We sell bare airframes to builders who fit their own motors, propellers and electronics, and who carry the aircraft to site on foot.
We want a carbon fibre quadcopter frame that folds for carrying.

1. Volume: 500 frames a year.
2. It takes four 15-inch (381 mm) propellers, with at least 50 mm between neighbouring tips.
3. Each motor gives up to 20 N of thrust. Motors have four M3 screws on a 16, 19 or 25 mm circle, and a shaft end up to 7 mm across.
4. It carries 1.5 kg, battery included, at a take-off mass of up to 4 kg.
5. Batteries have six cells (22.2 V, 25.2 V full), are up to 65 mm wide and 60 mm high, and have an XT90 plug. The frame passes about 60 A to four speed controllers and a regulator.
6. The bare frame weighs no more than 950 g.
7. Folded, it stands in a case of 370 x 370 x 300 mm, with the propellers off and motors up to 45 mm wide and 40 mm high in place.
8. One person folds or opens it by hand within a minute. Nothing comes off and no lead is unplugged.
9. Opened arms have no play at the joint and don't shake loose in flight.
10. Motor leads are protected along the arms.
11. It survives a 3 g landing at full mass, also when one end of the landing gear touches first, and a 50 N sideways force on one side of the gear.
12. A folded arm takes a 50 N push at the motor.
13. At least 150 mm stays free under the payload for a camera.
14. Power electronics can be changed with hand tools without resetting the arms.
15. It is used outdoors, in dust and dew.

---

**What the brief fixes**

Propellers set the span. Tips 50 mm apart need motors 381 + 50 = 431 mm apart, or 305 mm from the centre. I take 314 mm: neighbours stand 444 mm apart and the tips clear by 63 mm. The frame measures 683 mm over the mounts.

The governing loads are:
- Thrust: 20 N on each arm.
- Landing: 4 kg x 3 x 9.81 = 118 N, or 59 N on each side.
- Handling: 50 N sideways on the gear, and 50 N on a folded arm.

**Decisions**

1. **The arms fold downwards.** If they swung flat to a right angle, the 200 mm moving parts would form a pinwheel about 510 mm wide, measured along the sides of a landing gear that stands between the arms; the limit is 370 mm. Swinging them farther saves room, but thrust would still bend the joint across its pivot's play. Folded down, the arms hang beside the body, and thrust presses the open joint shut. The pivot is 141 mm from the centre and 248.5 mm above the floor, so a hanging arm ends 48 mm above the floor.

2. **A screwed sleeve locks each hinge.** A cross pin is simpler, but 0.1 mm of play at 10 mm from the pivot becomes 1.7 mm at the motor, 173 mm out. A union nut pulls two flat faces together instead. Its M28 x 1 thread lets go after 4.5 turns, then the sleeve slides back, 25 mm in all, to free the arm. It has 29 mm before it meets the plates, and stays captive. An O-ring, squeezed by 13%, resists loosening.

3. **The pivot lies 5.5 mm below the arm's axis.** This leaves a way for the leads above it, 16 mm wide and 8 mm high, with the edge they bend over rounded to 1 mm. Thrust puts 20 N x 173 mm = 3.5 N m on the joint. The faces meet about 14.5 mm above the pivot, so they carry 240 N. A tooth in a notch stops twist.

4. **The folded arm stops on a heel 6 mm under the pivot.** A 50 N push gives 8.7 N m / 6 mm = 1.45 kN. The tongue is 3.9 mm thick at its washer recess, and bears on a 3 mm pin at 1,450 / 11.7 = 124 MPa. I allow 166 MPa, 0.6 of yield for 6061-T6. A wave washer brakes the fold.

5. **The arms are 18 x 16 mm carbon tubes.** At the hinge socket's mouth, thrust gives 20 N x 126 mm = 2.5 N m, or 12 MPa on a section modulus of 215 mm³. Aluminium of this size is about as stiff, but weighs 18 g a tube against about 11 g. Screws in drilled holes key both ends, so the motors stay upright without setting by eye.

6. **Two carbon plates, 25 mm apart, hold the arm roots.** Two split clamps, 14.5 mm apart between centres, grip each root. The 50 N push on a folded arm loads each with 50 x 178.5 / 14.5 = 616 N, and its two bolts hold 650 N each. They are stainless and go in with anti-seize paste, so this takes about 0.2 x 3 mm x 650 N = 0.4 N m on top of what the lock nuts need to run on. Two screws from below key each arm to the bottom plate alone, so the top plate can come off while the arms stay set. The top plate is 1.5 mm thick. The bottom one is 2 mm, because it takes the legs' moment; at 1.5 mm its bending stress would be 1.8 times as high.

7. **Two T-shaped legs stand between the arms.** Upright legs would put the skids only 97 mm apart. Leaning out by 25 degrees, they stand 312 mm apart and leave the corners free for the folded arms. If one end of each skid lands first, the 8 x 6 mm tube sees 59 N x 129 mm = 7.6 N m, or 221 MPa. I allow 300 MPa, 0.6 of its strength. There is no brace, which saves parts but sends all sideways force into the bottom plate.

8. **The battery hangs on a tray under the body.** Posts 70 mm long leave room for the pack below the leg sockets' flanges. Between the posts' feet there are 65.6 mm, so a 65 mm pack has only 0.3 mm a side.

9. **The motors bolt to carbon, not to plastic.** Two nylon shells clamp the tube and carry a 1.5 mm carbon plate. The motor screws' heads pass through windows in the shells and bear on that plate, so nylon creep can't loosen them.

10. **The power board sits between the plates.** It stands on 5 mm standoffs, with 18.4 mm free above it, and has a keyed XT90 socket. The buyer's leads are tied at the bottom plate's slots and run through hinge and tube. They lie above the pivot and need more length when folded, so their slack is set with the arms down. Each arm's leads get a braided sleeve, which comes in the box and is tied in with them. From slot to tube they run about 150 mm with the arm down, so the sleeve is 200 mm long.

**Making 500 a year**

- Plates, tray and motor plates: routed from 3K carbon/epoxy sheet. All features go straight through.
- Arm and leg tubes: carbon tube, sawn and drilled; the leg is also notched.
- Hinge halves and sleeves: 6061-T6, turned; the halves are then milled, and all are anodised. At 2,000 of each, bar work needs no casting tool and holds the thread and faces.
- Clamps, mount shells, leg sockets and tees: moulded in PA6-GF30, with draft and cored pockets. One shell shape serves above and below, so one mould makes 4,000 a year.
- Power board: etched FR4, lacquered all over except its contacts.
- Bought: screws, nuts, inserts, washers, O-rings, skid tubes, foam, caps, posts, standoffs, strap and braided sleeves.

**Assembly and service**

1. Screw leg sockets, posts and standoffs to the bottom plate; fit the board from above.
2. Stand the eight saddles on their pegs.
3. Build each arm: O-ring, washer, hinge, pivot screw, sleeve from the root end, tube, then mount.
4. Lay in each arm and fit its two key screws.
5. Add the upper clamps, top plate, 16 bolts and lock nuts.
6. Build the legs and fit them, then the tray and strap.

To change the board, take off the top plate. Grease the sleeve's thread and O-ring with silicone grease.

**Check against the brief**

1. 500 a year: met by the chosen processes.
2. Propeller gap: met, 63 mm.
3. Motors: met for all three patterns, with an 8 mm shaft hole. Thrust gives 12 MPa in the tube; the mount is to be tested.
4. Payload: at 3 g the tray sees 44 N, or 71 MPa at its slotted middle, against 300 MPa allowed; met.
5. Battery size: met, but tight in width; in height there are 62 mm for a 60 mm pack. Board heating at 60 A: to be tested.
6. Mass: met, 824 g, which leaves 126 g for the board's plugs and short leads, its lacquer and the braided sleeves.
7. Folded size: met, 330 x 320 x 271 mm; the motors stay inside the skids' outline.
8. One minute: to be tested, at 4.5 turns an arm. Nothing comes off: met. No lead is unplugged: met, as the leads run through the hinges with slack for the fold.
9. No play: met while the sleeve is tight, since it clamps the faces together. Holding under vibration: to be tested.
10. Leads: met in flight, inside the arms; folded, they would lie open at the hinges, so a braided sleeve covers each arm's leads there. Its fit in the 16 x 8 mm way is to be tested.
11. Landing: the skids hold, at 221 MPa, but a landing on one end also presses the keys in the nylon tees with up to 54 MPa and pulls on an insert in each leg socket with about 290 N. The bottom plate is the weak spot: I estimate up to 280 MPa at 50 N sideways, against 300 MPa allowed. All three are to be tested.
12. Folded push: towards the body, the pin's bearing in the hinge's tongue holds by calculation. Sideways, the same 8.7 N m bends the pin and the fork's cheeks, which are only 3.35 mm thick and 6 mm high; their stress is still to be worked out. The whole arm is to be tested.
13. Free height: met, 166 mm.
14. Board change: missed. The arms stay set, but the leads to the speed controllers and the regulator are soldered, so it also takes a soldering iron. The board must get short leads with plugs for all five, with 60 A / 4 = 15 A at each speed controller; where the plugs sit is to be worked out.
15. Outdoors: the hinges are anodised and greased. The screws are stainless, because blackened steel can rust; only the pivot screws are nickel-plated. The board lies open to dew, so it is lacquered all over except its contacts, and the builder lacquers the joints he solders. This and wear in dust are to be tested.

One more weak spot: an arm dropped from level with its motor on hits the heel hard. With a worn washer I estimate 256 MPa in the tongue, close to yield at 276 MPa and over the 166 MPa I allow. This stays open: at its recess the tongue must grow from 3.9 mm to about 3.9 x 256 / 166 = 6 mm, and the fork must widen and the pivot screw's shoulder lengthen with it. Until then, arms should be lowered by hand.

The parts list below still lacks the board's plugs and short leads. I hold back the frame's release until they, the tongue, the fork and the pivot screw are worked out and the tests named above are passed.

design.py (build123d, millimetres) builds the pieces and their assembly, and ends with product, the parts list, where each made piece names the folder of its shop programs. Its other words: bodies: what moves as one, the first standing still; joins: how the copies of a body hold; joints: a tree, each at 0 in the pose drawn; after: joints that move first; holds_by: the pair that keeps a setting, or hand, or load; stops: copies that meet at the end of a range; cables: drawn only; order: each copy with the way it comes from, and how far; show: about six seconds of the product at work; in_place: wound, tied or threaded where it sits; carries: the load of its use; yearly: how many are made in a year; spec: the ratings, loads, sizes and flows of such a product; tools: tool points with their payload; tolerances: datums, sizes and fits that matter, by piece. Part 1 of 2:

FILE: design.py
"""Umbrella-folding carbon quadcopter frame, sold bare: no motors, propellers or battery."""
import math

from build123d import *


# ---- Layout
ARM_Z = 254                  # arm axes above the floor
PIVOT_R = 141                # centre to each fold pivot
MOTOR_R = 314
BODY_TURN = -45              # the body's sides lie between the arms
ARM_D, LEG_D, SKID_D = 18, 16, 8
TUBE_WALL = 1
SHEET, BOTTOM_SHEET = 1.5, 2  # the bottom plate takes the legs' moment
DRAFT = 1
EDGE = 0.4                   # chamfers and lead-ins
SQUEEZE = 0.2                # each half of a split clamp stops this short of its tube's centre plane
M2_HOLE, M25_HOLE, M3_HOLE = 2.2, 2.8, 3.2
KEY_HOLE = 2.6               # close round an M2.5 screw that keys a tube against turning
NUT_POCKET = 5.15            # across flats, for ISO 4032 M2.5
INSERT_D, INSERT_L = 3.5, 4  # heat-set insert M2.5

# ---- Centre plates
PLATE, PLATE_GAP = 143, 25
TAB_R, TAB_W, TAB_CORNER, TAB_BLEND = 99, 31, 2.5, 16
CLAMP_RS, BOLT_Y = (76, 90.5), 12
TAB_SLOT = (15, 6)
WINDOW_AT, WINDOW, WINDOW_CORNER = 48, (52, 9.5), 1
STRAP_SLOT_AT, STRAP_SLOT = 61, (52, 2.6)
TIE_SLOT_AT, TIE_SLOT_PITCH, TIE_SLOT = 69, 52, (9, 1.7)
PETAL_TIP, PETAL_END, PETAL_W, PETAL_CORNER = 2, 16.5, 8.6, 0.9
CORNER_HOLE_PITCH = 97.5
LEG_HOLE = 14

# ---- Root clamps
CLAMP_T = 6
CLAMP_POCKET_Y, CLAMP_POCKET, CLAMP_POCKET_DEPTH = 7.7, (2.8, 3.4), 4
PEG_D, PEG_L, PEG_TIP = 2.5, 1.5, 0.3  # pegs set each clamp half on what lies under it
SADDLE_PEG_Y, PEG_PLAY = 4.6, 0.2

# ---- Fold hinge: x runs out along the arm from the pivot
PIVOT_DROP, PIVOT_D, KNUCKLE = 5.5, 3, 3
BUTT_X = -KNUCKLE            # where the two halves meet
ROOT_X, ROOT_BORE, ROOT_BORE_END = -69, 13, -6.5
HEAD_D, HEAD_X0, HEAD_X1 = 23, -10.5, -5
NECK_D = 20
FORK_W, FORK_GAP = 11.2, 4.5
FORK_RELIEF, HEEL_W = 0.3, 7  # the fork's floor runs out into a heel, at which the folded arm stops
TONGUE_W = FORK_GAP - 0.1
WASHER_D, WASHER_BORE, WASHER_T = 7, 3.2, 0.5  # DIN 137 M3: brakes the fold
WASHER_SEAT, WASHER_RELIEF = WASHER_D + 0.2, 0.7  # its recess in the tongue, and its room in the fork's floor
TOOTH_W, TOOTH_H = 5, 2.5
NOTCH_W, NOTCH_H = TOOTH_W + 0.2, TOOTH_H + 0.3
WAY_R, WAY_FLAT = 8.5, 0.5
SILL_R, SILL_L, SILL_END = 1, 12.6, 1.5  # the rounded edge that the leads bend over
WAY_X0, WAY_X1 = -9, 11.5    # the wire way's two ends
BOSS_FLAT = -0.8
CUTTER_R = 1.6               # inside corners of milled faces
THREAD_D, THREAD_PITCH, THREAD_X0, THREAD_X1 = 28, 1, 8.5, 13.3  # M28 x 1
THREAD_CREST, THREAD_ROOT = 27.92, 28.06  # major diameters before anodising: the male's (6g) and the female's (6H)
THREAD_PLAY = 0.15           # off the male's pitch diameter
THREAD_LEAD = 0.7
RING_BORE, RING_CORD, RELIEF_D = 25.5, 1.5, 25.6  # the thread's relief holds an O-ring, which keeps the sleeve from turning back
FLANGE_X0, FLANGE_X1, FLANGE_ROUND = 15.3, 17.5, 1
SOCKET_D, SOCKET_END = 21, 47
SOCKET_BORE, SOCKET_FLOOR = ARM_D + 0.05, 18
WIRE_BORE, WIRE_BORE_END = 16, 11
LUG_X0, LUG_X1, LUG_W, LUG_DROP = 33, 45, 6, 15.7
PINCH_XS, PINCH_DROP = (36, 42), 13.2
SLIT_W, SLIT_SAW, SLIT_X, SLIT_DROP = 1, 25, 32, 20.7  # the slit runs out in the saw's arc
TUBE_KEY_X, TUBE_KEY_L, TUBE_KEY_SUNK = 29.5, 2.5, 0.2  # a set screw on each side enters the tube's wall
SLEEVE_D, SLEEVE_X0, SLEEVE_X1, SLEEVE_ROUND = 30, -13, 15, 1.5
SLEEVE_MOUTH_X, SLEEVE_THREAD_X, SLEEVE_STEP_X = 13, 7.5, 5
MOUTH_BORE, MOUTH_LEAD = 28.2, 0.3  # squeezes the O-ring by 13%
TAP_BORE, SLEEVE_BORE, LIP_BORE = THREAD_D - THREAD_PITCH, HEAD_D + 0.3, ARM_D + 0.4
SLEEVE_CONE_X = SLEEVE_STEP_X - (TAP_BORE - SLEEVE_BORE) / 2
SLEEVE_TRAVEL = PIVOT_R + SLEEVE_X0 - TAB_R
SLEEVE_TURNS = (SLEEVE_MOUTH_X - THREAD_X0) / THREAD_PITCH
FOLD = 92.8                  # the tongue's underside meets the heel, 6 mm under the pivot
ROOT_KEY_XS = [r - PIVOT_R for r in CLAMP_RS]

# ---- Motor mount: x runs out along the arm from the motor axis
MOUTH_X, HOOD_X, PADDLE_X0, PADDLE_X1 = -65, -27, -37, 27.5
PADDLE_W, PADDLE_REAR_R, PADDLE_TIP_R, WEB = 44, 8, 3, 2
COLLAR_W, COLLAR_H, RIDGE_W = 23.6, 12, 7.5
EAR_X, EAR_L, EAR_W, EAR_BLEND, EAR_H = -50, 9, 36, 5, 3.2
COLLAR_SCREW_Y, COLLAR_SEAT = 14.3, 2.8
COLLAR_SCOOP_D, COLLAR_SCOOP_Z = 6.2, 4.2
WAIST_W, WAIST_R = 25, 3.8
HOOD_LEAN, HOOD_BLEND, RAIL_RETURN = 5, 12, 2
HOOD_POCKET_AT, HOOD_POCKET, HOOD_POCKET_H = (-32.5, 12.6), (6, 3.4), 3.2
LOCATOR_SEAT = 11.1          # nut of the screw in the lower shell that keys the mount to the tube
MOTOR_PLATE, MOTOR_PLATE_CORNERS, PLATE_PLAY = (53.6, 38.8), (2, 5), 0.2
PLATE_SCREWS = (42, 30)
SHAFT_HOLE, MOTOR_SLOT_RS, MOTOR_SLOT_W = 8, (7.5, 16), M3_HOLE  # M3 motor patterns 16, 19 and 25 mm
MOTOR_HEAD_WAY = 6.4         # the motor screws' heads pass the shells and bear on the motor plate
ARM_TUBE_L = MOTOR_R + HOOD_X - 0.5 - PIVOT_R - SOCKET_FLOOR
LOCATOR_AT = MOTOR_R + EAR_X - PIVOT_R - SOCKET_FLOOR

# ---- Landing gear
LEG_X, SPLAY, LEG_SCREWS = 48.5, 25, 26
FOOT, FOOT_SHIFT, FOOT_CORNER, LEG_ROOT_R = (36, 34), -1.8, 3, 1  # the socket's flange
LEG_COLLAR, LEG_COLLAR_L, LEG_SHOULDER = 21.4, 24.5, 5.5
LEG_LUG_W, LEG_LUG_X, LEG_SLIT, LEG_SLIT_L = 10, -17.4, 1.6, 15
LEG_POCKET_X, LEG_POCKET, LEG_POCKET_DEPTH = -12.3, (6.4, 5), 17
LEG_CORE_D, LEG_WAY_D, DRILL_POINT = LEG_D - 0.8, 13, 118
LEG_PINCH_X, LEG_PINCH_Z = -13.6, -20
LEG_KEY_Z = -12              # a cross bolt keys the leg to its socket
LEG_SIGHT_Z, LEG_SIGHT_D = -13, 2
TEE_L, TEE_ARM_D, TEE_H, TEE_NECK_D = 39, 11.4, 23, 19.6
TEE_FLOOR = 10.5             # where the leg ends
TEE_KEY_W, TEE_KEY_H = 3, 5  # a rib across that floor keys the tee to the leg's notched end
LEG_NOTCH_W, LEG_NOTCH_L = TEE_KEY_W + 0.1, TEE_KEY_H + 0.5
BEAD, BEAD_L = 0.5, 3
TEE_FACET_Y = 14
TEE_EAR_X, TEE_EAR_Y, TEE_EAR_R, TEE_EAR_H, TEE_EAR_SEAT = 11.8, 18.9, 3.9, 4.2, 3
TEE_BOLT_Y, TEE_BOLT_SEAT = 6.6, 5
TEE_SLIT = 1.1
TEE_BORE, TEE_BORE_BAND = SKID_D - 0.1, 0.05  # the skid springs the slit tee open, and is gripped though the leg props the slit
TEE_POCKET_X, TEE_POCKET, TEE_POCKET_DEPTH = 4.6, (3, 7), 4.5
SKID_L = 317
FOAM_D, FOAM_L, FOAM_RIBS, GROOVE_W, GROOVE_DEPTH, FOAM_ROUND = 17, 90, 6, 4, 1.3, 1.5
CAP_D, CAP_L, CAP_END, CAP_ROUND = 10, 12, 1.2, 2
FOAM_BORE, CAP_BORE = SKID_D - 1, SKID_D - 0.4  # both are stretched over the skid

# ---- Battery tray and power board
TRAY, TRAY_CORNER, POSTS = (80, 85), 4, (72, 77)  # the bay takes packs to 65 wide and 62 high: six cells, 10 Ah
POST_D, POST_L, POST_HEX, POST_FOOT, POST_TAP = 5, 70, 5.5, 6, 8
SIDE_SLOT_PITCH, SIDE_SLOT = 62, (54, 6)
MID_SLOT_PITCH, MID_SLOT = 30, (24, 4.5)
END_SLOT_PITCH, END_SLOT = 64, (40, 3.5)
TRAY_HOLES, TRAY_HOLES_OUTER = 30.5, 48  # 30.5 mm electronics pattern
STRAP_W, STRAP_T, STRAP_H, STRAP_BEND, STRAP_Y = 20, 1.2, 38, 20, -13
BOARD, BOARD_T, BOARD_CORNER, BOARD_HOLES, BOARD_HOLE = 52, 1.6, 3, 45, 2.7  # 45 mm electronics pattern
ESC_X, ESC_Y, ESC_PITCH, ESC_HOLE = 22, 8.5, 7.8, 2.15  # solder holes for 1.5 mm2 leads
PACK_Y, PACK_PITCH, PACK_HOLE = 13, 10.9, 3.8  # pins of the keyed XT90PW battery socket
PACK_TAB_Y, PACK_TAB_PITCH, PACK_TAB = 9.4, 18.9, (1.4, 0.6)  # its two soldered tabs
STANDOFF_HEX, STANDOFF_L, STANDOFF_THREAD = 5, 5, 4  # M2.5, male and female

# ---- Heights that follow
TOP_Z = ARM_Z + PLATE_GAP / 2
DECK_Z = ARM_Z - PLATE_GAP / 2
BOTTOM_Z = DECK_Z - BOTTOM_SHEET
TRAY_Z = BOTTOM_Z - POST_L - SHEET
BOARD_Z = DECK_Z + STANDOFF_L
LEG_REACH = (BOTTOM_Z - FOAM_D / 2) / math.cos(math.radians(SPLAY))
LEG_L = round(LEG_REACH - LEG_SHOULDER - TEE_FLOOR, 1)
FOOT_RISE = (FOOT[0] / 2 - FOOT_SHIFT) * math.tan(math.radians(SPLAY)) + 0.3
SEAT = Plane.XY.rotated((0, SPLAY, 0))  # the bottom plate's underside, seen from the leg socket
LOW = (Align.CENTER, Align.CENTER, Align.MIN)
HIGH = (Align.CENTER, Align.CENTER, Align.MAX)


def tan(degrees):
    return math.tan(math.radians(degrees))


def corners(x, y):
    return [(i * x / 2, j * y / 2) for i, j in ((1, 1), (-1, 1), (-1, -1), (1, -1))]


def section(points):
    """Half section of a round piece."""
    with BuildSketch() as sketch:
        with BuildLine():
            Polyline(*points, close=True)
        make_face()
    return sketch.sketch


def near(shape, *points):
    return [shape.vertices().sort_by_distance((*p, 0))[0] for p in points]


# ---- Carbon plates

def centre_plate_sketch():
    """What both centre plates share: the outline, clamp holes, tab slots and cable tie slots."""
    with BuildSketch() as sketch:
        Rectangle(PLATE, PLATE)
        Rectangle(2 * TAB_R, 2 * TAB_R, rotation=45, mode=Mode.INTERSECT)
        for angle in (45, -45):
            Rectangle(2 * TAB_R, TAB_W, rotation=angle)
        fillet(sketch.vertices().filter_by(lambda v: math.hypot(v.X, v.Y) < TAB_R), TAB_BLEND)
        fillet(sketch.vertices().filter_by(lambda v: math.hypot(v.X, v.Y) > TAB_R), TAB_CORNER)
        with PolarLocations(0, 4, start_angle=45):
            with Locations(*[(r, side * BOLT_Y) for r in CLAMP_RS for side in (1, -1)]):
                Circle(M3_HOLE / 2, mode=Mode.SUBTRACT)
        with PolarLocations(sum(CLAMP_RS) / 2, 4, start_angle=45):
            SlotOverall(*TAB_SLOT, rotation=90, mode=Mode.SUBTRACT)
        with PolarLocations(TIE_SLOT_AT, 4), GridLocations(0, TIE_SLOT_PITCH, 1, 2):
            SlotOverall(*TIE_SLOT, rotation=90, mode=Mode.SUBTRACT)
    return sketch.sketch


def window_sketch(count):
    """Strap windows, each with a narrow slot outside it."""
    with BuildSketch() as sketch:
        with PolarLocations(WINDOW_AT, count, start_angle=90):
            RectangleRounded(*WINDOW, WINDOW_CORNER, rotation=90)
        with PolarLocations(STRAP_SLOT_AT, count, start_angle=90):
            RectangleRounded(*STRAP_SLOT, WINDOW_CORNER, rotation=90)
    return sketch.sketch


def make_top_plate():
    with BuildPart() as plate:
        extrude(centre_plate_sketch(), SHEET)
        extrude(window_sketch(4), SHEET, mode=Mode.SUBTRACT)
        with BuildSketch() as petals:
            with PolarLocations(0, 4):
                Polygon((PETAL_TIP, 0), (PETAL_END, -PETAL_W / 2), (PETAL_END, PETAL_W / 2), align=None)
            fillet(petals.vertices(), PETAL_CORNER)
        extrude(amount=SHEET, mode=Mode.SUBTRACT)
        with Locations(*corners(CORNER_HOLE_PITCH, CORNER_HOLE_PITCH)):
            Hole(M2_HOLE / 2)
    return plate.part


def make_bottom_plate():
    with BuildPart() as plate:
        extrude(centre_plate_sketch(), BOTTOM_SHEET)
        extrude(window_sketch(2), BOTTOM_SHEET, mode=Mode.SUBTRACT)
        with PolarLocations(0, 4, start_angle=45), Locations(*[(r, 0) for r in CLAMP_RS]):  # under each saddle
            Hole(M25_HOLE / 2)
            with GridLocations(0, 2 * SADDLE_PEG_Y, 1, 2):
                Hole((PEG_D + PEG_PLAY) / 2)
        with Locations(*corners(CORNER_HOLE_PITCH, CORNER_HOLE_PITCH), *corners(*POSTS)):
            Hole(M3_HOLE / 2)
        with Locations((LEG_X, 0), (-LEG_X, 0)):
            Hole(LEG_HOLE / 2)
            with Locations(*corners(LEG_SCREWS, LEG_SCREWS)):
                Hole(M25_HOLE / 2)
        with Locations(*corners(BOARD_HOLES, BOARD_HOLES)):
            Hole(M25_HOLE / 2)
    return plate.part


def make_battery_tray():
    with BuildPart() as tray:
        with BuildSketch():
            RectangleRounded(*TRAY, TRAY_CORNER)
            with GridLocations(SIDE_SLOT_PITCH, 0, 2, 1):
                RectangleRounded(*SIDE_SLOT, 2 * WINDOW_CORNER, rotation=90, mode=Mode.SUBTRACT)
            with GridLocations(0, MID_SLOT_PITCH, 1, 2):
                SlotOverall(*MID_SLOT, rotation=90, mode=Mode.SUBTRACT)
            with GridLocations(0, END_SLOT_PITCH, 1, 2):
                SlotOverall(*END_SLOT, mode=Mode.SUBTRACT)
        extrude(amount=SHEET)
        with Locations(*corners(*POSTS), *corners(TRAY_HOLES, TRAY_HOLES), *corners(TRAY_HOLES, TRAY_HOLES_OUTER)):
            Hole(M3_HOLE / 2)
    return tray.part


def make_motor_plate():
    with BuildPart() as plate:
        with BuildSketch() as outline:
            Rectangle(*MOTOR_PLATE)
            fillet(outline.vertices().group_by(Axis.X)[0], MOTOR_PLATE_CORNERS[0])
            fillet(outline.vertices().group_by(Axis.X)[-1], MOTOR_PLATE_CORNERS[1])
            with PolarLocations(sum(MOTOR_SLOT_RS) / 2, 4, start_angle=45):
                SlotCenterToCenter(MOTOR_SLOT_RS[1] - MOTOR_SLOT_RS[0], MOTOR_SLOT_W, mode=Mode.SUBTRACT)
        extrude(amount=SHEET)
        Hole(SHAFT_HOLE / 2)
        with Locations(*corners(*PLATE_SCREWS)):
            Hole(M25_HOLE / 2)
    return plate.part


# ---- Carbon tubes

def tube(d, length):
    with BuildPart() as piece:
        with BuildSketch(Plane.YZ):
            Circle(d / 2)
            Circle(d / 2 - TUBE_WALL, mode=Mode.SUBTRACT)
        extrude(amount=length)
    return piece.part


def make_arm_tube():
    with BuildPart() as piece:
        add(tube(ARM_D, ARM_TUBE_L))
        # For the hinge's two set screws and, square to them, the mount's locating screw
        with Locations(Plane.XZ * Pos(TUBE_KEY_X - SOCKET_FLOOR, 0), Pos(LOCATOR_AT, 0)):
            Cylinder(KEY_HOLE / 2, 2 * ARM_D, mode=Mode.SUBTRACT)
    return piece.part


def make_leg_tube():
    with BuildPart() as piece:
        add(tube(LEG_D, LEG_L))
        with Locations(Plane.XZ * Pos(-LEG_KEY_Z - LEG_SHOULDER, 0)):
            Cylinder(KEY_HOLE / 2, 2 * LEG_D, mode=Mode.SUBTRACT)
        with Locations((LEG_L, 0, 0)):
            Box(2 * LEG_NOTCH_L, LEG_NOTCH_W, 2 * LEG_D, mode=Mode.SUBTRACT)
    return piece.part


# ---- Fold hinge

def wire_way_sketch():
    """The D-shaped way for the motor leads, above the pivot."""
    with BuildSketch() as sketch:
        Circle(WAY_R)
        with Locations((0, WAY_FLAT)):
            Rectangle(NECK_D, NECK_D, align=(Align.CENTER, Align.MAX), mode=Mode.SUBTRACT)
        fillet(sketch.vertices().group_by(Axis.Y)[0], CUTTER_R)
    return sketch.sketch


def sill_round():
    """What is taken off the wire way's floor at its mouth, which lies in z = 0 and looks up."""
    with BuildSketch() as flare:
        Rectangle(SILL_END + SILL_R, SILL_R, align=(Align.MIN, Align.MAX))
        with Locations((SILL_END + SILL_R, -SILL_R)):
            Circle(SILL_R, mode=Mode.SUBTRACT)
    with BuildPart() as cut:
        for side in (1, -1):
            end = Plane((side * SILL_L / 2, WAY_FLAT + SILL_END, 0), x_dir=(0, -side, 0), z_dir=(-side, 0, 0))
            extrude(end * flare.sketch, SILL_L, dir=end.z_dir)
            revolve(end * flare.sketch, Axis(end.origin, (0, 0, 1)), 180)
    return cut.part


def heel_sketch():
    """The neck, with the heel that carries the fork's floor out to the head's rim."""
    with BuildSketch() as sketch:
        Circle(NECK_D / 2)
        Rectangle(HEEL_W, HEAD_D, align=(Align.CENTER, Align.MAX))
        fillet(near(sketch, (HEEL_W / 2, -NECK_D / 2), (-HEEL_W / 2, -NECK_D / 2)), CUTTER_R)
        Circle(HEAD_D / 2, mode=Mode.INTERSECT)
    return sketch.sketch


def fork_blank():
    """The fork before it is slotted; its lower corners lie in the turned neck."""
    with BuildPart() as fork:
        with BuildSketch(Plane.XZ):
            with Locations((0, -PIVOT_DROP)):
                Circle(KNUCKLE)
                Rectangle(KNUCKLE, 2 * KNUCKLE, align=(Align.MAX, Align.CENTER))
        extrude(amount=FORK_W / 2, both=True)
        Cylinder(NECK_D / 2, NECK_D, rotation=(0, 90, 0), mode=Mode.INTERSECT)
    return fork.part


def make_inner_hinge():
    with BuildPart() as hinge:
        revolve(section([(ROOT_X, ROOT_BORE / 2 + EDGE), (ROOT_X, ARM_D / 2 - EDGE), (ROOT_X + EDGE, ARM_D / 2),
                         (HEAD_X0, ARM_D / 2), (HEAD_X0, HEAD_D / 2 - EDGE), (HEAD_X0 + EDGE, HEAD_D / 2),
                         (HEAD_X1 - EDGE, HEAD_D / 2), (HEAD_X1, HEAD_D / 2 - EDGE), (HEAD_X1, 0),
                         (ROOT_BORE_END, 0), (ROOT_BORE_END, ROOT_BORE / 2), (ROOT_X + EDGE, ROOT_BORE / 2)]), Axis.X)
        extrude(Plane.YZ.offset(BUTT_X) * heel_sketch(), HEAD_X1 - EDGE - BUTT_X)
        # Tooth: enters the outer half's notch and stops the arm twisting
        with BuildSketch(Plane.YZ.offset(BUTT_X)):
            Circle(NECK_D / 2)
            Rectangle(TOOTH_W, NECK_D, align=(Align.CENTER, Align.MIN), mode=Mode.INTERSECT)
            Circle(WAY_R, mode=Mode.SUBTRACT)
        extrude(amount=TOOTH_H)
        extrude(Plane.YZ.offset(BUTT_X) * wire_way_sketch(), WAY_X0 - BUTT_X, mode=Mode.SUBTRACT)
        add(Plane.YZ.offset(BUTT_X) * sill_round(), mode=Mode.SUBTRACT)
        add(fork_blank())
        with Locations((BUTT_X - FORK_RELIEF, 0, -PIVOT_DROP)):
            Box(NECK_D, FORK_GAP, NECK_D, align=(Align.MIN, Align.CENTER, Align.MAX), mode=Mode.SUBTRACT)
        with Locations((BUTT_X, 0, 0)):
            Box(NECK_D, FORK_GAP, NECK_D, align=(Align.MIN, Align.CENTER, Align.MAX), mode=Mode.SUBTRACT)
        with BuildSketch(Plane.YZ.offset(BUTT_X)):
            with Locations((0, -PIVOT_DROP)):
                RectangleRounded(FORK_GAP, WASHER_SEAT, CUTTER_R)
        extrude(amount=-WASHER_RELIEF, mode=Mode.SUBTRACT)
        # Pivot: reamed for the screw's shoulder on one side, tapped M2.5 on the other
        with Locations(Plane.ZX * Pos(-PIVOT_DROP, 0)):
            Cylinder(PIVOT_D / 2, FORK_W, align=LOW, mode=Mode.SUBTRACT)
            Cylinder(2.5 / 2, FORK_W, align=HIGH, mode=Mode.SUBTRACT)
        # In each clamp: a hole above for its peg, and M2.5 below for the screw that keys the arm to the bottom plate
        with Locations(*[(x, 0, 0) for x in ROOT_KEY_XS]):
            Cylinder(KEY_HOLE / 2, ARM_D, align=LOW, mode=Mode.SUBTRACT)
            Cylinder(2.5 / 2, ARM_D, align=HIGH, mode=Mode.SUBTRACT)
    return hinge.part


def boss_sketch():
    """The outer half's D-shaped boss with the tongue under it."""
    with BuildSketch() as sketch:
        Circle(NECK_D / 2)
        with Locations((0, BOSS_FLAT)):
            Rectangle(2 * NECK_D, NECK_D, align=(Align.CENTER, Align.MAX), mode=Mode.SUBTRACT)
        Rectangle(TONGUE_W, PIVOT_DROP + KNUCKLE, align=(Align.CENTER, Align.MAX))
        fillet(near(sketch, (TONGUE_W / 2, BOSS_FLAT), (-TONGUE_W / 2, BOSS_FLAT)), CUTTER_R)
    return sketch.sketch


def lug_sketch():
    """The tube socket with its pinch lug."""
    with BuildSketch() as sketch:
        Circle(SOCKET_D / 2)
        Rectangle(LUG_W, LUG_DROP, align=(Align.CENTER, Align.MAX))
        fillet(near(sketch, (LUG_W / 2, -SOCKET_D / 2), (-LUG_W / 2, -SOCKET_D / 2)), CUTTER_R)
    return sketch.sketch


def make_outer_hinge():
    crest = THREAD_CREST / 2
    with BuildPart() as hinge:
        with BuildSketch() as wall:
            add(section([(THREAD_X0, 0), (THREAD_X0, crest - THREAD_LEAD), (THREAD_X0 + THREAD_LEAD, crest),
                         (THREAD_X1, crest), (THREAD_X1, RELIEF_D / 2), (FLANGE_X0, RELIEF_D / 2),
                         (FLANGE_X0, SLEEVE_D / 2 - EDGE), (FLANGE_X0 + EDGE, SLEEVE_D / 2),
                         (FLANGE_X1, SLEEVE_D / 2), (FLANGE_X1, SOCKET_D / 2),
                         (SOCKET_END - EDGE, SOCKET_D / 2), (SOCKET_END, SOCKET_D / 2 - EDGE), (SOCKET_END, 0)]))
            fillet(near(wall, (FLANGE_X1, SLEEVE_D / 2)), FLANGE_ROUND)
        revolve(axis=Axis.X)
        extrude(Plane.YZ.offset(BUTT_X) * boss_sketch(), THREAD_X0 - BUTT_X)
        fillet(hinge.edges().filter_by(Axis.Y).sort_by_distance((BUTT_X, 0, -PIVOT_DROP - KNUCKLE))[0], KNUCKLE)
        extrude(Plane.YZ.offset(LUG_X0) * lug_sketch(), LUG_X1 - LUG_X0)
        # Socket for the 18 mm tube, and the way for the leads
        revolve(section([(WIRE_BORE_END, 0), (WIRE_BORE_END, WIRE_BORE / 2), (SOCKET_FLOOR, WIRE_BORE / 2),
                         (SOCKET_FLOOR, SOCKET_BORE / 2), (SOCKET_END - EDGE, SOCKET_BORE / 2),
                         (SOCKET_END, SOCKET_BORE / 2 + EDGE), (SOCKET_END, 0)]), Axis.X, mode=Mode.SUBTRACT)
        extrude(Plane.YZ.offset(BUTT_X) * wire_way_sketch(), WAY_X1 - BUTT_X, mode=Mode.SUBTRACT)
        add(Plane((BUTT_X, 0, 0), x_dir=(0, -1, 0), z_dir=(-1, 0, 0)) * sill_round(), mode=Mode.SUBTRACT)
        with Locations((BUTT_X, 0, WAY_R / 2)):
            Box(NOTCH_H, NOTCH_W, NECK_D, align=(Align.MIN, Align.CENTER, Align.MIN), mode=Mode.SUBTRACT)
        with BuildSketch(Plane.XZ):
            with Locations((SLIT_X + SLIT_SAW, -SLIT_DROP)):
                SlotCenterToCenter(2 * SLIT_SAW, SLIT_SAW)
        extrude(amount=SLIT_W / 2, both=True, mode=Mode.SUBTRACT)
        # Pivot, with the wave washer's recess, and M2.5 for the set screws
        with BuildSketch(Plane.XZ):
            with Locations((0, -PIVOT_DROP)):
                Circle(PIVOT_D / 2)
            with Locations((TUBE_KEY_X, 0)):
                Circle(2.5 / 2)
        extrude(amount=SOCKET_D, both=True, mode=Mode.SUBTRACT)
        with Locations(Plane.XZ.offset(TONGUE_W / 2 - WASHER_T) * Pos(0, -PIVOT_DROP)):
            Cylinder(WASHER_SEAT / 2, NECK_D, align=LOW, mode=Mode.SUBTRACT)
        # Pinch screws: clear in one cheek, tapped M2 in the other
        with Locations(*[Plane.XZ * Pos(x, -PINCH_DROP) for x in PINCH_XS]):
            Cylinder(M2_HOLE / 2, LUG_W, align=LOW, mode=Mode.SUBTRACT)
            Cylinder(2 / 2, LUG_W, align=HIGH, mode=Mode.SUBTRACT)
    return hinge.part


def make_lock_sleeve():
    """Diamond-knurled union nut, M28 x 1, hard anodised: its lip bears behind the inner half's head, and its bore fits over it.
    Thread, lip and EPDM O-ring take silicone grease with PTFE, never a mineral one."""
    with BuildPart() as sleeve:
        with BuildSketch() as wall:
            add(section([(SLEEVE_X0, LIP_BORE / 2 + EDGE), (SLEEVE_X0, SLEEVE_D / 2), (SLEEVE_X1 - EDGE / 2, SLEEVE_D / 2),
                         (SLEEVE_X1, SLEEVE_D / 2 - EDGE / 2), (SLEEVE_X1, MOUTH_BORE / 2 + MOUTH_LEAD), (SLEEVE_X1 - MOUTH_LEAD, MOUTH_BORE / 2),
                         (SLEEVE_MOUTH_X, MOUTH_BORE / 2), (SLEEVE_MOUTH_X, THREAD_D / 2), (SLEEVE_THREAD_X, THREAD_D / 2),
                         (SLEEVE_THREAD_X, TAP_BORE / 2), (SLEEVE_STEP_X, TAP_BORE / 2), (SLEEVE_CONE_X, SLEEVE_BORE / 2),
                         (HEAD_X0, SLEEVE_BORE / 2), (HEAD_X0, LIP_BORE / 2), (SLEEVE_X0 + EDGE, LIP_BORE / 2)]))
            fillet(near(wall, (SLEEVE_X0, SLEEVE_D / 2)), SLEEVE_ROUND)
        revolve(axis=Axis.X)
    return sleeve.part


# ---- Mouldings. The split ones lie above z = 0, their tubes' centre plane, and the mount's shell serves as both halves

def nut_pocket(height):
    """Traps an M2.5 nut, or sinks a screw's head."""
    with BuildPart() as pocket:
        with BuildSketch():
            RegularPolygon(NUT_POCKET / 2, 6, major_radius=False)
        extrude(amount=height, taper=-DRAFT)
    return pocket.part


def core_out(size, height):
    with BuildPart() as pocket:
        with BuildSketch():
            RectangleRounded(*size, 1)
        extrude(amount=height, taper=2 * DRAFT)
    return pocket.part


def peg(root):
    """Stands on z = 0 and reaches so far into the piece that carries it."""
    with BuildPart() as pin:
        Cylinder(PEG_D / 2, PEG_L, align=LOW)
        chamfer(pin.edges().group_by(Axis.Z)[-1], PEG_TIP)
        Cylinder(PEG_D / 2, root, align=HIGH)
    return pin.part


def clamp_half():
    with BuildPart() as clamp:
        with BuildSketch(Plane.XY.offset(SQUEEZE)):
            RectangleRounded(CLAMP_T, TAB_W, 0.5)
        extrude(amount=PLATE_GAP / 2 - SQUEEZE, taper=0.6 * DRAFT)
        Cylinder(ARM_D / 2, 2 * CLAMP_T, rotation=(0, 90, 0), mode=Mode.SUBTRACT)
        with BuildSketch(Plane.XY.offset(SQUEEZE)):
            with GridLocations(0, 2 * BOLT_Y, 1, 2):
                Circle(M3_HOLE / 2)
        extrude(amount=PLATE_GAP / 2, taper=-0.6 * DRAFT, mode=Mode.SUBTRACT)
        with Locations(*[Location((0, side * CLAMP_POCKET_Y, PLATE_GAP / 2), (180, 0, 0)) for side in (1, -1)]):
            add(core_out(CLAMP_POCKET, CLAMP_POCKET_DEPTH), mode=Mode.SUBTRACT)
    return clamp.part


def make_root_clamp():
    """The upper half: its peg enters the inner hinge."""
    with BuildPart() as clamp:
        add(clamp_half())
        with Locations(Location((0, 0, ARM_D / 2), (180, 0, 0))):
            add(peg(PEG_L))
    return clamp.part


def make_root_saddle():
    """The lower half: its pegs enter the bottom plate, and the arm's key screw passes between them."""
    with BuildPart() as saddle:
        add(clamp_half())
        with Locations((0, 0, PLATE_GAP / 2)):
            Hole(KEY_HOLE / 2)
            with GridLocations(0, 2 * SADDLE_PEG_Y, 1, 2):
                add(peg(PEG_L))
    return saddle.part


def mount_plan_sketch():
    """Collar, screw ears, waist and paddle, seen from above."""
    ear0, ear1 = EAR_X - EAR_L / 2, EAR_X + EAR_L / 2
    with BuildSketch() as sketch:
        side = [(MOUTH_X, COLLAR_W / 2), (ear0, COLLAR_W / 2), (ear0, EAR_W / 2), (ear1, EAR_W / 2), (ear1, WAIST_W / 2),
                (PADDLE_X0, WAIST_W / 2), (PADDLE_X0, PADDLE_W / 2), (PADDLE_X1, PADDLE_W / 2)]
        Polygon(*[(x, -y) for x, y in side], *side[::-1], align=None)
        for k, radius in ((1, EAR_BLEND), (4, WAIST_R), (6, PADDLE_REAR_R - 2), (5, WAIST_R - 0.5), (7, PADDLE_TIP_R)):
            x, y = side[k]
            fillet(near(sketch, (x, y), (x, -y)), radius)
    return sketch.sketch


def collar_sketch():
    with BuildSketch() as sketch:
        Polygon((-EAR_W / 2, 0), (EAR_W / 2, 0), (EAR_W / 2, EAR_H), (RIDGE_W / 2, COLLAR_H), (-RIDGE_W / 2, COLLAR_H),
                (-EAR_W / 2, EAR_H), align=None)
    return sketch.sketch


def hood_sketch():
    """The collar's facets, blended into the paddle."""
    with BuildSketch() as sketch:
        add(collar_sketch())
        Rectangle(PADDLE_W, WEB + SHEET, align=(Align.CENTER, Align.MIN))
        fillet(near(sketch, (EAR_W / 2, EAR_H), (-EAR_W / 2, EAR_H)), HOOD_BLEND)
    return sketch.sketch


def mount_rooms():
    """What the mould's core forms in a mount shell: the tube's seat, the clamp's gap, two pockets and a nut trap."""
    with BuildPart() as rooms:
        with BuildSketch(Plane.YZ.offset(2 * MOUTH_X)):
            Circle(ARM_D / 2)
        extrude(amount=-2 * MOUTH_X)
        split(bisect_by=Plane((HOOD_X, 0, WEB), z_dir=(1, 0, tan(HOOD_LEAN))), keep=Keep.BOTTOM)
        with Locations((PADDLE_X0 - WAIST_R, 0, 0)):
            Box(-MOUTH_X, 2 * PADDLE_W, 2 * SQUEEZE, align=(Align.MAX, Align.CENTER, Align.CENTER))
        with Locations(*[(HOOD_POCKET_AT[0], side * HOOD_POCKET_AT[1]) for side in (1, -1)]):
            add(core_out(HOOD_POCKET, HOOD_POCKET_H))
        with Locations(Location((EAR_X, 0, LOCATOR_SEAT), (180, 0, 0))):
            add(nut_pocket(ARM_D / 4))
    return rooms.part


def make_mount_shell():
    bed = MOTOR_PLATE[1] / 2 + PLATE_PLAY
    with BuildPart() as shell:
        # Faceted collar over a flat paddle
        extrude(Plane.YZ.offset(MOUTH_X) * collar_sketch(), PADDLE_X0 - WAIST_R - MOUTH_X)
        with Locations((PADDLE_X0 - WAIST_R, 0, 0)):
            Box(2 * PADDLE_W, PADDLE_W, WEB + SHEET, align=(Align.MIN, Align.CENTER, Align.MIN))
        extrude(Plane.YZ.offset(PADDLE_X0 - WAIST_R) * hood_sketch(), HOOD_X + RAIL_RETURN - PADDLE_X0 + WAIST_R)
        extrude(mount_plan_sketch(), COLLAR_H, taper=DRAFT, mode=Mode.INTERSECT)
        # Bed for the motor plate, between rails that turn in at the tip
        with BuildSketch(Plane.XY.offset(WEB)) as recess:
            side = [(HOOD_X, bed), (PADDLE_X1 - 2 * RAIL_RETURN + 0.5, bed), (PADDLE_X1 - RAIL_RETURN + 0.5, bed - RAIL_RETURN),
                    (PADDLE_X1 + RAIL_RETURN, bed - RAIL_RETURN)]
            Polygon(*[(x, -y) for x, y in side], *side[::-1], align=None)
            fillet(recess.vertices().group_by(Axis.X)[0], MOTOR_PLATE_CORNERS[0])
        extrude(amount=COLLAR_H, taper=-HOOD_LEAN, mode=Mode.SUBTRACT)
        add(mount_rooms(), mode=Mode.SUBTRACT)
        with BuildSketch() as window:
            for angle in (45, -45):
                SlotCenterToCenter(2 * MOTOR_SLOT_RS[1], MOTOR_HEAD_WAY, rotation=angle)
            fillet(window.vertices().sort_by_distance((0, 0, 0))[:4], WEB)
            with Locations(*corners(*PLATE_SCREWS)):
                Circle(M25_HOLE / 2)
        extrude(amount=WEB, mode=Mode.SUBTRACT)
        with Locations(*[(EAR_X, side * COLLAR_SCREW_Y, COLLAR_SEAT) for side in (1, -1)]):
            Hole(M25_HOLE / 2)
            add(nut_pocket(COLLAR_H), mode=Mode.SUBTRACT)
            with Locations((0, 0, COLLAR_SCOOP_Z - COLLAR_SEAT)):
                Cone(COLLAR_SCOOP_D / 2, COLLAR_SCOOP_D / 2 + COLLAR_H * tan(2 * DRAFT), COLLAR_H, align=LOW, mode=Mode.SUBTRACT)
        with Locations((EAR_X, 0, COLLAR_H)):
            Hole(KEY_HOLE / 2)
    return shell.part


def leg_socket_rooms():
    """What the mould forms from the seat's side: the hole for leads and a pocket behind the lug."""
    with BuildPart() as rooms:
        with BuildSketch(Plane.XY.offset(-LEG_SHOULDER)):
            Circle(LEG_WAY_D / 2)
        extrude(amount=2 * FOOT_RISE, taper=-DRAFT)
        with Locations(Location((LEG_POCKET_X, 0, FOOT_RISE), (180, 0, 0))):
            add(core_out(LEG_POCKET, LEG_POCKET_DEPTH))
    return rooms.part


def leg_socket_blank():
    """The leg socket as moulded, along its leg's axis."""
    with BuildPart() as socket:
        with BuildSketch(Plane.XY.offset(FOOT_RISE)):
            with Locations((FOOT_SHIFT, 0)):
                RectangleRounded(*FOOT, FOOT_CORNER)
        extrude(amount=-3 * FOOT_RISE, taper=DRAFT)
        split(bisect_by=SEAT.offset(-INSERT_L))
        with BuildSketch(Plane.XY.offset(FOOT_RISE)):
            RegularPolygon(LEG_COLLAR / 2, 8, major_radius=False, rotation=22.5)
            Rectangle(-LEG_LUG_X, LEG_LUG_W, align=(Align.MAX, Align.CENTER))
        extrude(amount=-FOOT_RISE - LEG_COLLAR_L, taper=0.6 * DRAFT)
        split(bisect_by=SEAT, keep=Keep.BOTTOM)
        underside = socket.faces().filter_by(SEAT).sort_by(Axis(SEAT.origin, SEAT.z_dir))[0]
        fillet(underside.inner_wires()[0].edges(), LEG_ROOT_R)
        with BuildSketch(Plane.XY.offset(-LEG_SHOULDER)):
            Circle(LEG_CORE_D / 2)
        extrude(amount=-LEG_COLLAR_L, taper=-0.6 * DRAFT, mode=Mode.SUBTRACT)
        with BuildSketch(Plane.XY.offset(LEG_SLIT_L - LEG_COLLAR_L)):
            Rectangle(FOOT[0], LEG_SLIT, align=(Align.MAX, Align.CENTER))
        extrude(amount=-LEG_SLIT_L, taper=-0.6 * DRAFT, mode=Mode.SUBTRACT)
        add(leg_socket_rooms(), mode=Mode.SUBTRACT)
    return socket.part


def make_leg_socket():
    with BuildPart() as socket:
        add(leg_socket_blank())
        with Locations((0, 0, -LEG_SHOULDER)):  # drilled to size; the leg stops on the drill's cone
            Cylinder(LEG_D / 2, LEG_COLLAR_L, align=HIGH, mode=Mode.SUBTRACT)
            Cone(LEG_D / 2, 0, LEG_D / 2 / tan(DRILL_POINT / 2), align=LOW, mode=Mode.SUBTRACT)
        with Locations((0, 0, -LEG_COLLAR_L)):
            Cone(LEG_D / 2 + EDGE, LEG_D / 2, EDGE, align=LOW, mode=Mode.SUBTRACT)
        with Locations(*[SEAT * Pos(x, y) for x, y in corners(LEG_SCREWS, LEG_SCREWS)]):
            Cylinder(INSERT_D / 2, INSERT_L, align=HIGH, mode=Mode.SUBTRACT)
        with Locations(Plane.XZ * Pos(LEG_PINCH_X, LEG_PINCH_Z)):
            Cylinder(M25_HOLE / 2, LEG_LUG_W, align=LOW, mode=Mode.SUBTRACT)
            Cylinder(INSERT_D / 2, LEG_LUG_W, align=HIGH, mode=Mode.SUBTRACT)
        with Locations(Plane.XZ * Pos(0, LEG_KEY_Z)):
            Cylinder(KEY_HOLE / 2, FOOT[1], mode=Mode.SUBTRACT)
        with Locations(Plane.YZ * Pos(0, LEG_SIGHT_Z)):
            Cylinder(LEG_SIGHT_D / 2, LEG_COLLAR, align=LOW, mode=Mode.SUBTRACT)
    return socket.part


def tee_leg_room():
    """What the side core forms in a tee: the leg's seat round its key, two pockets in its floor, and the slit."""
    lean = 2 * TEE_H * tan(0.6 * DRAFT)
    with BuildPart() as room:
        revolve(section([(0, TEE_FLOOR), (LEG_D / 2, TEE_FLOOR), (LEG_D / 2, TEE_H - 1.5 * EDGE), (LEG_D / 2 + 2 * EDGE, TEE_H + EDGE / 2),
                         (LEG_D / 2 + 3 * EDGE, 2 * TEE_H), (0, 2 * TEE_H)]), Axis.Y)
        with BuildSketch() as key:
            with Locations((0, TEE_FLOOR)):
                Trapezoid(TEE_KEY_W, TEE_KEY_H, 90 - 0.6 * DRAFT, align=(Align.CENTER, Align.MIN))
            chamfer(key.vertices().sort_by(Axis.Y)[-2:], EDGE)
        extrude(amount=LEG_D, both=True, mode=Mode.SUBTRACT)
        with Locations(*[Location((side * TEE_POCKET_X, TEE_FLOOR, 0), (90, 0, 0)) for side in (1, -1)]):
            add(core_out(TEE_POCKET, TEE_POCKET_DEPTH))
        with BuildSketch(Plane.YZ):
            Polygon((0, -TEE_SLIT / 2), (2 * TEE_H, -TEE_SLIT / 2 - lean), (2 * TEE_H, TEE_SLIT / 2 + lean), (0, TEE_SLIT / 2), align=None)
        extrude(amount=TEE_L / 2 + 2, both=True)
    return room.part


def tee_skid_room():
    """What the core pin forms in a tee: the skid's seat, with a lead-in at the end where the skid goes in."""
    bore, end = TEE_BORE / 2, TEE_L / 2
    with BuildPart() as room:
        revolve(section([(-2 * TEE_L, 0), (-2 * TEE_L, bore), (end - 1.5 * EDGE, bore), (end + EDGE / 2, bore + 2 * EDGE),
                         (2 * TEE_L, bore + 2 * EDGE), (2 * TEE_L, 0)]), Axis.X)
    return room.part


def tee_outside():
    arm, neck, end = TEE_ARM_D / 2, TEE_NECK_D / 2, TEE_L / 2
    with BuildPart() as tee:
        # Neck for the leg, with a flat facet that runs down to the skid
        revolve(section([(0, 0), (neck, 0), (neck, TEE_H - BEAD_L - BEAD), (neck + BEAD, TEE_H - BEAD_L),
                         (neck + BEAD, TEE_H), (0, TEE_H)]), Axis.Y)
        with BuildSketch(Plane.YZ):
            Polygon((-1, arm - 0.5), (TEE_FACET_Y + 1, neck + 0.2), (TEE_FACET_Y + 1, 2 * neck), (-1, 2 * neck), align=None)
        extrude(amount=end, both=True, mode=Mode.SUBTRACT)
        side = [(end - BEAD_L - BEAD, arm), (end - BEAD_L, arm + BEAD), (end, arm + BEAD), (end, 0)]
        revolve(section([*side, *[(-x, r) for x, r in side[::-1]]]), Axis.X)
        with BuildSketch():
            with Locations((0, TEE_EAR_Y)):
                SlotCenterToCenter(2 * TEE_EAR_X, 2 * TEE_EAR_R)
        extrude(amount=TEE_EAR_H, taper=2 * DRAFT)
        with BuildSketch():
            with Locations((0, TEE_H)):
                Rectangle(TEE_L, 2 * TEE_H, align=(Align.CENTER, Align.MAX))
        extrude(amount=2 * neck, taper=DRAFT, mode=Mode.INTERSECT)
        with Locations(*[Location((side * TEE_EAR_X, TEE_EAR_Y, TEE_EAR_SEAT), (0, 0, 30)) for side in (1, -1)],
                       (0, TEE_BOLT_Y, TEE_BOLT_SEAT)):
            Hole(M25_HOLE / 2)
            add(nut_pocket(neck), mode=Mode.SUBTRACT)
        mirror(about=Plane.XY)
    return tee.part


def make_tee():
    """Slit from the leg's mouth down to the skid, so that three screws grip both tubes."""
    with BuildPart() as tee:
        add(tee_outside())
        add(tee_leg_room(), mode=Mode.SUBTRACT)
        add(tee_skid_room(), mode=Mode.SUBTRACT)
    return tee.part


def make_power_board():
    with BuildPart() as board:
        with BuildSketch():
            RectangleRounded(BOARD, BOARD, BOARD_CORNER)
        extrude(amount=BOARD_T)
        with Locations(*corners(BOARD_HOLES, BOARD_HOLES)):
            Hole(BOARD_HOLE / 2)
        with Locations(*corners(2 * ESC_X, 2 * ESC_Y)), GridLocations(0, ESC_PITCH, 1, 2):
            Hole(ESC_HOLE / 2)
        for y, pitch, hole in ((PACK_Y, PACK_PITCH, PACK_HOLE), (-ESC_X, ESC_PITCH, ESC_HOLE)):
            with Locations((0, y)), GridLocations(pitch, 0, 2, 1):
                Hole(hole / 2)
        with BuildSketch():
            with Locations((0, PACK_Y + PACK_TAB_Y)), GridLocations(PACK_TAB_PITCH, 0, 2, 1):
                SlotOverall(*PACK_TAB, rotation=90)
        extrude(amount=BOARD_T, mode=Mode.SUBTRACT)
    return board.part


# ---- Bought parts

CAP_HEADS = {2: (3.8, 1.5), 2.5: (4.5, 2), 3: (5.5, 2.5)}        # ISO 4762: head, key
BUTTON_HEADS = {2.5: (4.7, 1.4, 1.5), 3: (5.7, 1.65, 2)}         # ISO 7380: head, height, key
NUTS = {2.5: (5, 2), 3: (5.5, 2.4)}                              # ISO 4032: flats, height
SHOULDER_L, SHOULDER_THREAD_L, PIVOT_PLAY = 8, 3.5, 0.03         # the pivot screw's shank


def key_socket(top, key, depth):
    with BuildPart() as socket:
        with BuildSketch(Plane.XY.offset(top)):
            RegularPolygon(key / 2, 6, major_radius=False)
        extrude(amount=-depth)
    return socket.part


def make_cap_screw(d, length):
    head, key = CAP_HEADS[d]
    with BuildPart() as screw:
        Cylinder(head / 2, d, align=LOW)
        chamfer(screw.edges().group_by(Axis.Z)[-1], 0.1 * d)
        Cylinder(d / 2, length, align=HIGH)
        add(key_socket(d, key, 0.55 * d), mode=Mode.SUBTRACT)
    return screw.part

def make_button_screw(d, length):
    head, height, key = BUTTON_HEADS[d]
    with BuildPart() as screw:
        with BuildSketch(Plane.XZ):
            with BuildLine():
                Polyline((0.6 * key, height), (0, height), (0, -length), (d / 2, -length), (d / 2, 0), (head / 2, 0), (head / 2, 0.15 * height))
                RadiusArc((head / 2, 0.15 * height), (0.6 * key, height), -0.55 * head)
            make_face()
        revolve(axis=Axis.Z)
        add(key_socket(height, key, 0.65 * height), mode=Mode.SUBTRACT)
    return screw.part


def make_pivot_screw():
    with BuildPart() as screw:
        add(make_cap_screw(2.5, SHOULDER_L + SHOULDER_THREAD_L))
        Cylinder((PIVOT_D - PIVOT_PLAY) / 2, SHOULDER_L, align=HIGH)
    return screw.part


def make_nut(d, collar=0.0):
    flats, height = NUTS[d]
    with BuildPart() as nut:
        with BuildSketch():
            RegularPolygon(flats / 2, 6, major_radius=False)
        extrude(amount=height)
        if collar:
            with Locations((0, 0, height)):
                Cone(0.47 * flats, 0.4 * flats, collar, align=LOW)
        Hole(d / 2)
    return nut.part


def make_set_screw():
    with BuildPart() as screw:
        Cylinder(2.5 / 2, TUBE_KEY_L, align=HIGH)
        chamfer(screw.edges().group_by(Axis.Z)[0], 0.3)
        add(key_socket(0, 1.3, 1), mode=Mode.SUBTRACT)
    return screw.part


def make_wave_washer():
    """1 mm high when free, and pressed to 0.6 between tongue and cheek; drawn flat"""
    with BuildPart() as washer:
        Cylinder(WASHER_D / 2, WASHER_T, align=LOW)
        Hole(WASHER_BORE / 2)
    return washer.part


def make_lock_ring():
    with BuildPart() as ring:
        Torus((RING_BORE + RING_CORD) / 2, RING_CORD / 2)
    return ring.part


def make_insert():
    """Knurled outside; drawn plain at its hole's size"""
    with BuildPart() as insert:
        Cylinder(INSERT_D / 2, INSERT_L, align=HIGH)
        Hole(2.5 / 2)
    return insert.part


def make_board_standoff():
    with BuildPart() as standoff:
        with BuildSketch():
            RegularPolygon(STANDOFF_HEX / 2, 6, major_radius=False)
        extrude(amount=STANDOFF_L)
        Cylinder(2.5 / 2, STANDOFF_L + STANDOFF_THREAD, align=LOW)
        Cylinder(2.5 / 2, STANDOFF_THREAD, align=LOW, mode=Mode.SUBTRACT)
    return standoff.part


def make_tray_post():
    with BuildPart() as post:
        Cylinder(POST_D / 2, POST_L, align=LOW)
        with BuildSketch():
            RegularPolygon(POST_HEX / 2, 6, major_radius=False)
        extrude(amount=POST_FOOT)
        with Locations((0, 0, 0), (0, 0, POST_L - POST_TAP)):
            Cylinder(3 / 2, POST_TAP, align=LOW, mode=Mode.SUBTRACT)
    return post.part


def make_skid_tube():
    return tube(SKID_D, SKID_L)


def make_foam_sleeve():
    with BuildPart() as foam:
        with BuildSketch() as wall:
            with Locations((0, FOAM_BORE / 2)):
                Rectangle(FOAM_L, (FOAM_D - FOAM_BORE) / 2, align=Align.MIN)
            fillet(wall.vertices().group_by(Axis.Y)[-1], FOAM_ROUND)
            groove = (GROOVE_W ** 2 / 4 + GROOVE_DEPTH ** 2) / (2 * GROOVE_DEPTH)
            with Locations((FOAM_L / 2, FOAM_D / 2 - GROOVE_DEPTH + groove)), GridLocations(FOAM_L / FOAM_RIBS, 0, FOAM_RIBS - 1, 1):
                Circle(groove, mode=Mode.SUBTRACT)
        revolve(axis=Axis.X)
    return foam.part


def make_skid_cap():
    with BuildPart() as cap:
        with Locations((0, 0, CAP_END)):
            Cylinder(CAP_D / 2, CAP_L, align=HIGH)
        fillet(cap.edges().group_by(Axis.Z)[-1], CAP_ROUND)
        Cylinder(CAP_BORE / 2, CAP_L, align=HIGH, mode=Mode.SUBTRACT)
    return cap.part


def make_battery_strap():
    """One closed loop; its buckle and loose end are left off"""
    span = SIDE_SLOT_PITCH - SIDE_SLOT[1]
    with BuildPart() as strap:
        with BuildSketch(Plane.XZ) as loop:
            Rectangle(span, STRAP_H, align=(Align.CENTER, Align.MIN))
            fillet(loop.vertices().group_by(Axis.Y)[-1], STRAP_BEND)
            inside = loop.face()
            offset(amount=STRAP_T)
            add(inside, mode=Mode.SUBTRACT)
        extrude(amount=STRAP_W / 2, both=True)
    return strap.part


# ---- Places
FLIP = Rot(180, 0, 0)
BODY = Rot(0, 0, BODY_TURN)
ARM_ANGLES = (0, 90, 180, 270)
ARMS = [Rot(0, 0, angle) * Pos(0, 0, ARM_Z) for angle in ARM_ANGLES]
HINGES = [arm * Pos(PIVOT_R, 0, 0) for arm in ARMS]
MOUNTS = [arm * Pos(MOTOR_R, 0, 0) for arm in ARMS]
CLAMPS = [arm * Pos(r, 0, 0) for arm in ARMS for r in CLAMP_RS]
INNER_BOLTS, OUTER_BOLTS = [[arm * Pos(r, side * BOLT_Y, 0) for arm in ARMS for side in (1, -1)] for r in CLAMP_RS]
EARS = [mount * Pos(EAR_X, side * COLLAR_SCREW_Y, 0) for mount in MOUNTS for side in (1, -1)]
PADDLE_BOLTS = [mount * Pos(x, y, 0) for mount in MOUNTS for x, y in corners(*PLATE_SCREWS)]
SIDES = [BODY * Rot(0, 0, angle) * Pos(LEG_X, 0, BOTTOM_Z) for angle in (0, 180)]
LEG_BOLTS = [side * Pos(x, y, 0) for side in SIDES for x, y in corners(LEG_SCREWS, LEG_SCREWS)]
LEGS = [side * Rot(0, -SPLAY, 0) for side in SIDES]
LEG_PINCHES = [leg * Pos(LEG_PINCH_X, 0, LEG_PINCH_Z) * Rot(90, 0, 0) for leg in LEGS]
LEG_KEYS = [leg * Pos(0, 0, LEG_KEY_Z) * Rot(90, 0, 0) for leg in LEGS]
LEG_FLAT = LEG_COLLAR / 2 - (FOOT_RISE - LEG_KEY_Z) * tan(0.6 * DRAFT)
LEG_CHEEK = LEG_LUG_W / 2 - (FOOT_RISE - LEG_PINCH_Z) * tan(0.6 * DRAFT)
TEES = [leg * Pos(0, 0, -LEG_SHOULDER - LEG_L - TEE_FLOOR) * Plane.YZ.location for leg in LEGS]
TEE_EARS = [tee * Pos(side * TEE_EAR_X, TEE_EAR_Y, 0) * Rot(0, 0, 30) for tee in TEES for side in (1, -1)]
SKID_ENDS = [tee * Rot(0, 0, angle) * Pos(SKID_L / 2, 0, 0) for tee in TEES for angle in (0, 180)]
POST_PLACES = [BODY * Pos(x, y, 0) for x, y in corners(*POSTS)]
BOARD_PLACES = [BODY * Pos(x, y, 0) for x, y in corners(BOARD_HOLES, BOARD_HOLES)]

if __name__ == "__main__":
    root_clamp, inner_hinge, outer_hinge, lock_sleeve = make_root_clamp(), make_inner_hinge(), make_outer_hinge(), make_lock_sleeve()
    arm_tube, mount_shell, motor_plate = make_arm_tube(), make_mount_shell(), make_motor_plate()
    leg_socket, leg_tube, tee, skid_tube = make_leg_socket(), make_leg_tube(), make_tee(), make_skid_tube()
    foam_sleeve, skid_cap, tray_post, pivot_screw = make_foam_sleeve(), make_skid_cap(), make_tray_post(), make_pivot_screw()
    cap_2x6, cap_25x8, cap_25x12, cap_3x35 = [make_cap_screw(*size) for size in ((2, 6), (2.5, 8), (2.5, 12), (3, 35))]
    button_25x4, button_25x5, button_25x8 = [make_button_screw(2.5, length) for length in (4, 5, 8)]
    button_3x8, button_3x35 = make_button_screw(3, 8), make_button_screw(3, 35)
    nut, lock_nut = make_nut(2.5), make_nut(3, collar=1.6)
    insert, standoff = make_insert(), make_board_standoff()
    root_saddle, set_screw, wave_washer, lock_ring = make_root_saddle(), make_set_screw(), make_wave_washer(), make_lock_ring()
    above, below = PLATE_GAP / 2 + SHEET, PLATE_GAP / 2 + BOTTOM_SHEET

    assembly = Compound(children=[
        BODY * Pos(0, 0, BOTTOM_Z) * make_bottom_plate(),  # Bottom plate-1
        BODY * Pos(0, 0, TOP_Z) * make_top_plate(),  # Top plate-1
        *[at * root_clamp for at in CLAMPS],  # Root clamp
        *[at * FLIP * root_saddle for at in CLAMPS],  # Root saddle
        *[at * FLIP * Pos(0, 0, below) * button_25x8 for at in CLAMPS],  # Root key screw
        *[at * Pos(0, 0, above) * button_3x35 for at in INNER_BOLTS],  # Inner clamp bolt
        *[at * Pos(0, 0, above) * cap_3x35 for at in OUTER_BOLTS],  # Outer clamp bolt
        *[at * FLIP * Pos(0, 0, below) * lock_nut for at in INNER_BOLTS + OUTER_BOLTS],  # Clamp nut
        *[at * inner_hinge for at in HINGES],  # Inner hinge
        *[at * outer_hinge for at in HINGES],  # Outer hinge
        *[at * lock_sleeve for at in HINGES],  # Lock sleeve
        *[at * Pos(0, SHOULDER_L - FORK_GAP / 2, -PIVOT_DROP) * Rot(-90, 0, 0) * pivot_screw for at in HINGES],  # Pivot screw
        *[at * Pos(0, WASHER_T - TONGUE_W / 2, -PIVOT_DROP) * Rot(90, 0, 0) * wave_washer for at in HINGES],  # Wave washer
        *[at * Pos((THREAD_X1 + FLANGE_X0) / 2, 0, 0) * Rot(0, 90, 0) * lock_ring for at in HINGES],  # Lock O-ring
        *[at * Pos(TUBE_KEY_X, 0, 0) * Rot(turn, 0, 0) * Pos(0, 0, SOCKET_D / 2 - TUBE_KEY_SUNK) * set_screw
          for at in HINGES for turn in (-90, 90)],  # Tube key screw
        *[at * Pos(x, -LUG_W / 2, -PINCH_DROP) * Rot(90, 0, 0) * cap_2x6 for at in HINGES for x in PINCH_XS],  # Pinch screw
        *[at * Pos(SOCKET_FLOOR, 0, 0) * arm_tube for at in HINGES],  # Arm tube
        *[at * turn * mount_shell for at in MOUNTS for turn in (FLIP, Location())],  # Mount shell
        *[at * Pos(0, 0, WEB) * motor_plate for at in MOUNTS],  # Motor plate
        *[at * Pos(0, 0, COLLAR_SEAT) * button_25x8 for at in EARS],  # Collar screw
        *[at * Pos(0, 0, WEB + SHEET) * button_25x8 for at in PADDLE_BOLTS],  # Motor plate screw
        *[at * FLIP * Pos(0, 0, COLLAR_SEAT) * nut for at in EARS],  # Collar nut
        *[at * FLIP * Pos(0, 0, WEB) * nut for at in PADDLE_BOLTS],  # Motor plate nut
        *[at * FLIP * Pos(EAR_X, 0, COLLAR_H) * button_25x4 for at in MOUNTS],  # Locating screw
        *[at * Pos(EAR_X, 0, -LOCATOR_SEAT) * nut for at in MOUNTS],  # Locating nut
        *[at * leg_socket for at in LEGS],  # Leg socket
        *[at * insert for at in LEG_BOLTS],  # Insert
        *[at * FLIP * Pos(0, 0, LEG_CHEEK + 0.1) * insert for at in LEG_PINCHES],  # Insert
        *[at * Pos(0, 0, BOTTOM_SHEET) * make_cap_screw(2.5, 6) for at in LEG_BOLTS],  # Socket screw
        *[at * Pos(0, 0, LEG_CHEEK) * make_cap_screw(2.5, 10) for at in LEG_PINCHES],  # Leg pinch screw
        *[at * Pos(0, 0, LEG_FLAT) * make_cap_screw(2.5, 25) for at in LEG_KEYS],  # Leg cross bolt
        *[at * FLIP * Pos(0, 0, LEG_FLAT) * nut for at in LEG_KEYS],  # Leg cross nut
        *[at * Pos(0, 0, -LEG_SHOULDER) * Rot(0, 90, 0) * leg_tube for at in LEGS],  # Leg tube
        *[at * tee for at in TEES],  # Tee
        *[at * Pos(0, 0, TEE_EAR_SEAT) * cap_25x8 for at in TEE_EARS],  # Tee ear screw
        *[at * Pos(0, TEE_BOLT_Y, TEE_BOLT_SEAT) * cap_25x12 for at in TEES],  # Tee bolt
        *[at * FLIP * Pos(0, 0, TEE_EAR_SEAT) * nut for at in TEE_EARS],  # Tee nut
        *[at * Pos(0, TEE_BOLT_Y, -TEE_BOLT_SEAT) * FLIP * nut for at in TEES],  # Tee nut
        *[at * Pos(-SKID_L / 2, 0, 0) * skid_tube for at in TEES],  # Skid tube
        *[at * Pos(CAP_END - CAP_L - FOAM_L, 0, 0) * foam_sleeve for at in SKID_ENDS],  # Foam sleeve
        *[at * Rot(0, 90, 0) * skid_cap for at in SKID_ENDS],  # Skid cap
        *[at * Pos(0, 0, TRAY_Z + SHEET) * tray_post for at in POST_PLACES],  # Tray post
        *[at * Pos(0, 0, DECK_Z) * button_3x8 for at in POST_PLACES],  # Post screw
        *[at * Pos(0, 0, TRAY_Z) * FLIP * button_3x8 for at in POST_PLACES],  # Post screw
        BODY * Pos(0, 0, TRAY_Z) * make_battery_tray(),  # Battery tray-1
        BODY * Pos(0, STRAP_Y, TRAY_Z) * make_battery_strap(),  # Battery strap-1
        BODY * Pos(0, 0, BOARD_Z) * make_power_board(),  # Power board-1
        *[at * Pos(0, 0, DECK_Z) * standoff for at in BOARD_PLACES],  # Board standoff
        *[at * Pos(0, 0, BOARD_Z + BOARD_T) * nut for at in BOARD_PLACES],  # Board nut
        *[at * Pos(0, 0, BOTTOM_Z) * FLIP * button_25x5 for at in BOARD_PLACES],  # Board screw
    ])


# ---- Product

def copies(name, group=1, each=1):
    """The names of one group's copies, where each group has so many."""
    return [f"{name}-{(group - 1) * each + k + 1}" for k in range(each)]


def point(place, x=0.0, y=0.0, z=0.0):
    return [round(v, 3) for v in (place * Pos(x, y, z)).position]


def way(place, x=0.0, y=0.0, z=0.0):
    return [round(v, 5) for v in (place * Pos(x, y, z)).position - place.position]


def put(names, direction, travel):
    return {"put": names, "from": direction, "travel": travel}


def made(folder, material, finish, **more):
    return {"folder": folder, "material": material, "finish": finish, **more}


def thread(male, d, pitch, start, end):
    return {"male": male, "d": d, "pitch": pitch, "from": start, "to": end}


UP, DOWN = [0, 0, 1], [0, 0, -1]
CARBON_SHEET = "3K twill carbon/epoxy sheet, 0/90 and 45 degree plies, 45 GPa and 500 MPa in bending"
CARBON_TUBE = "3K roll-wrapped carbon/epoxy tube, 70 GPa and 500 MPa in bending"
CARBON, CARBON_LOOK = "phenolic laminate", "#2f3032 plastic"
NYLON, NYLON_LOOK = "PA6-GF30", "#26272a plastic"
ALLOY, ANODISED = "aluminium 6061-T6", "black anodised"
BRIGHT = "stainless steel"
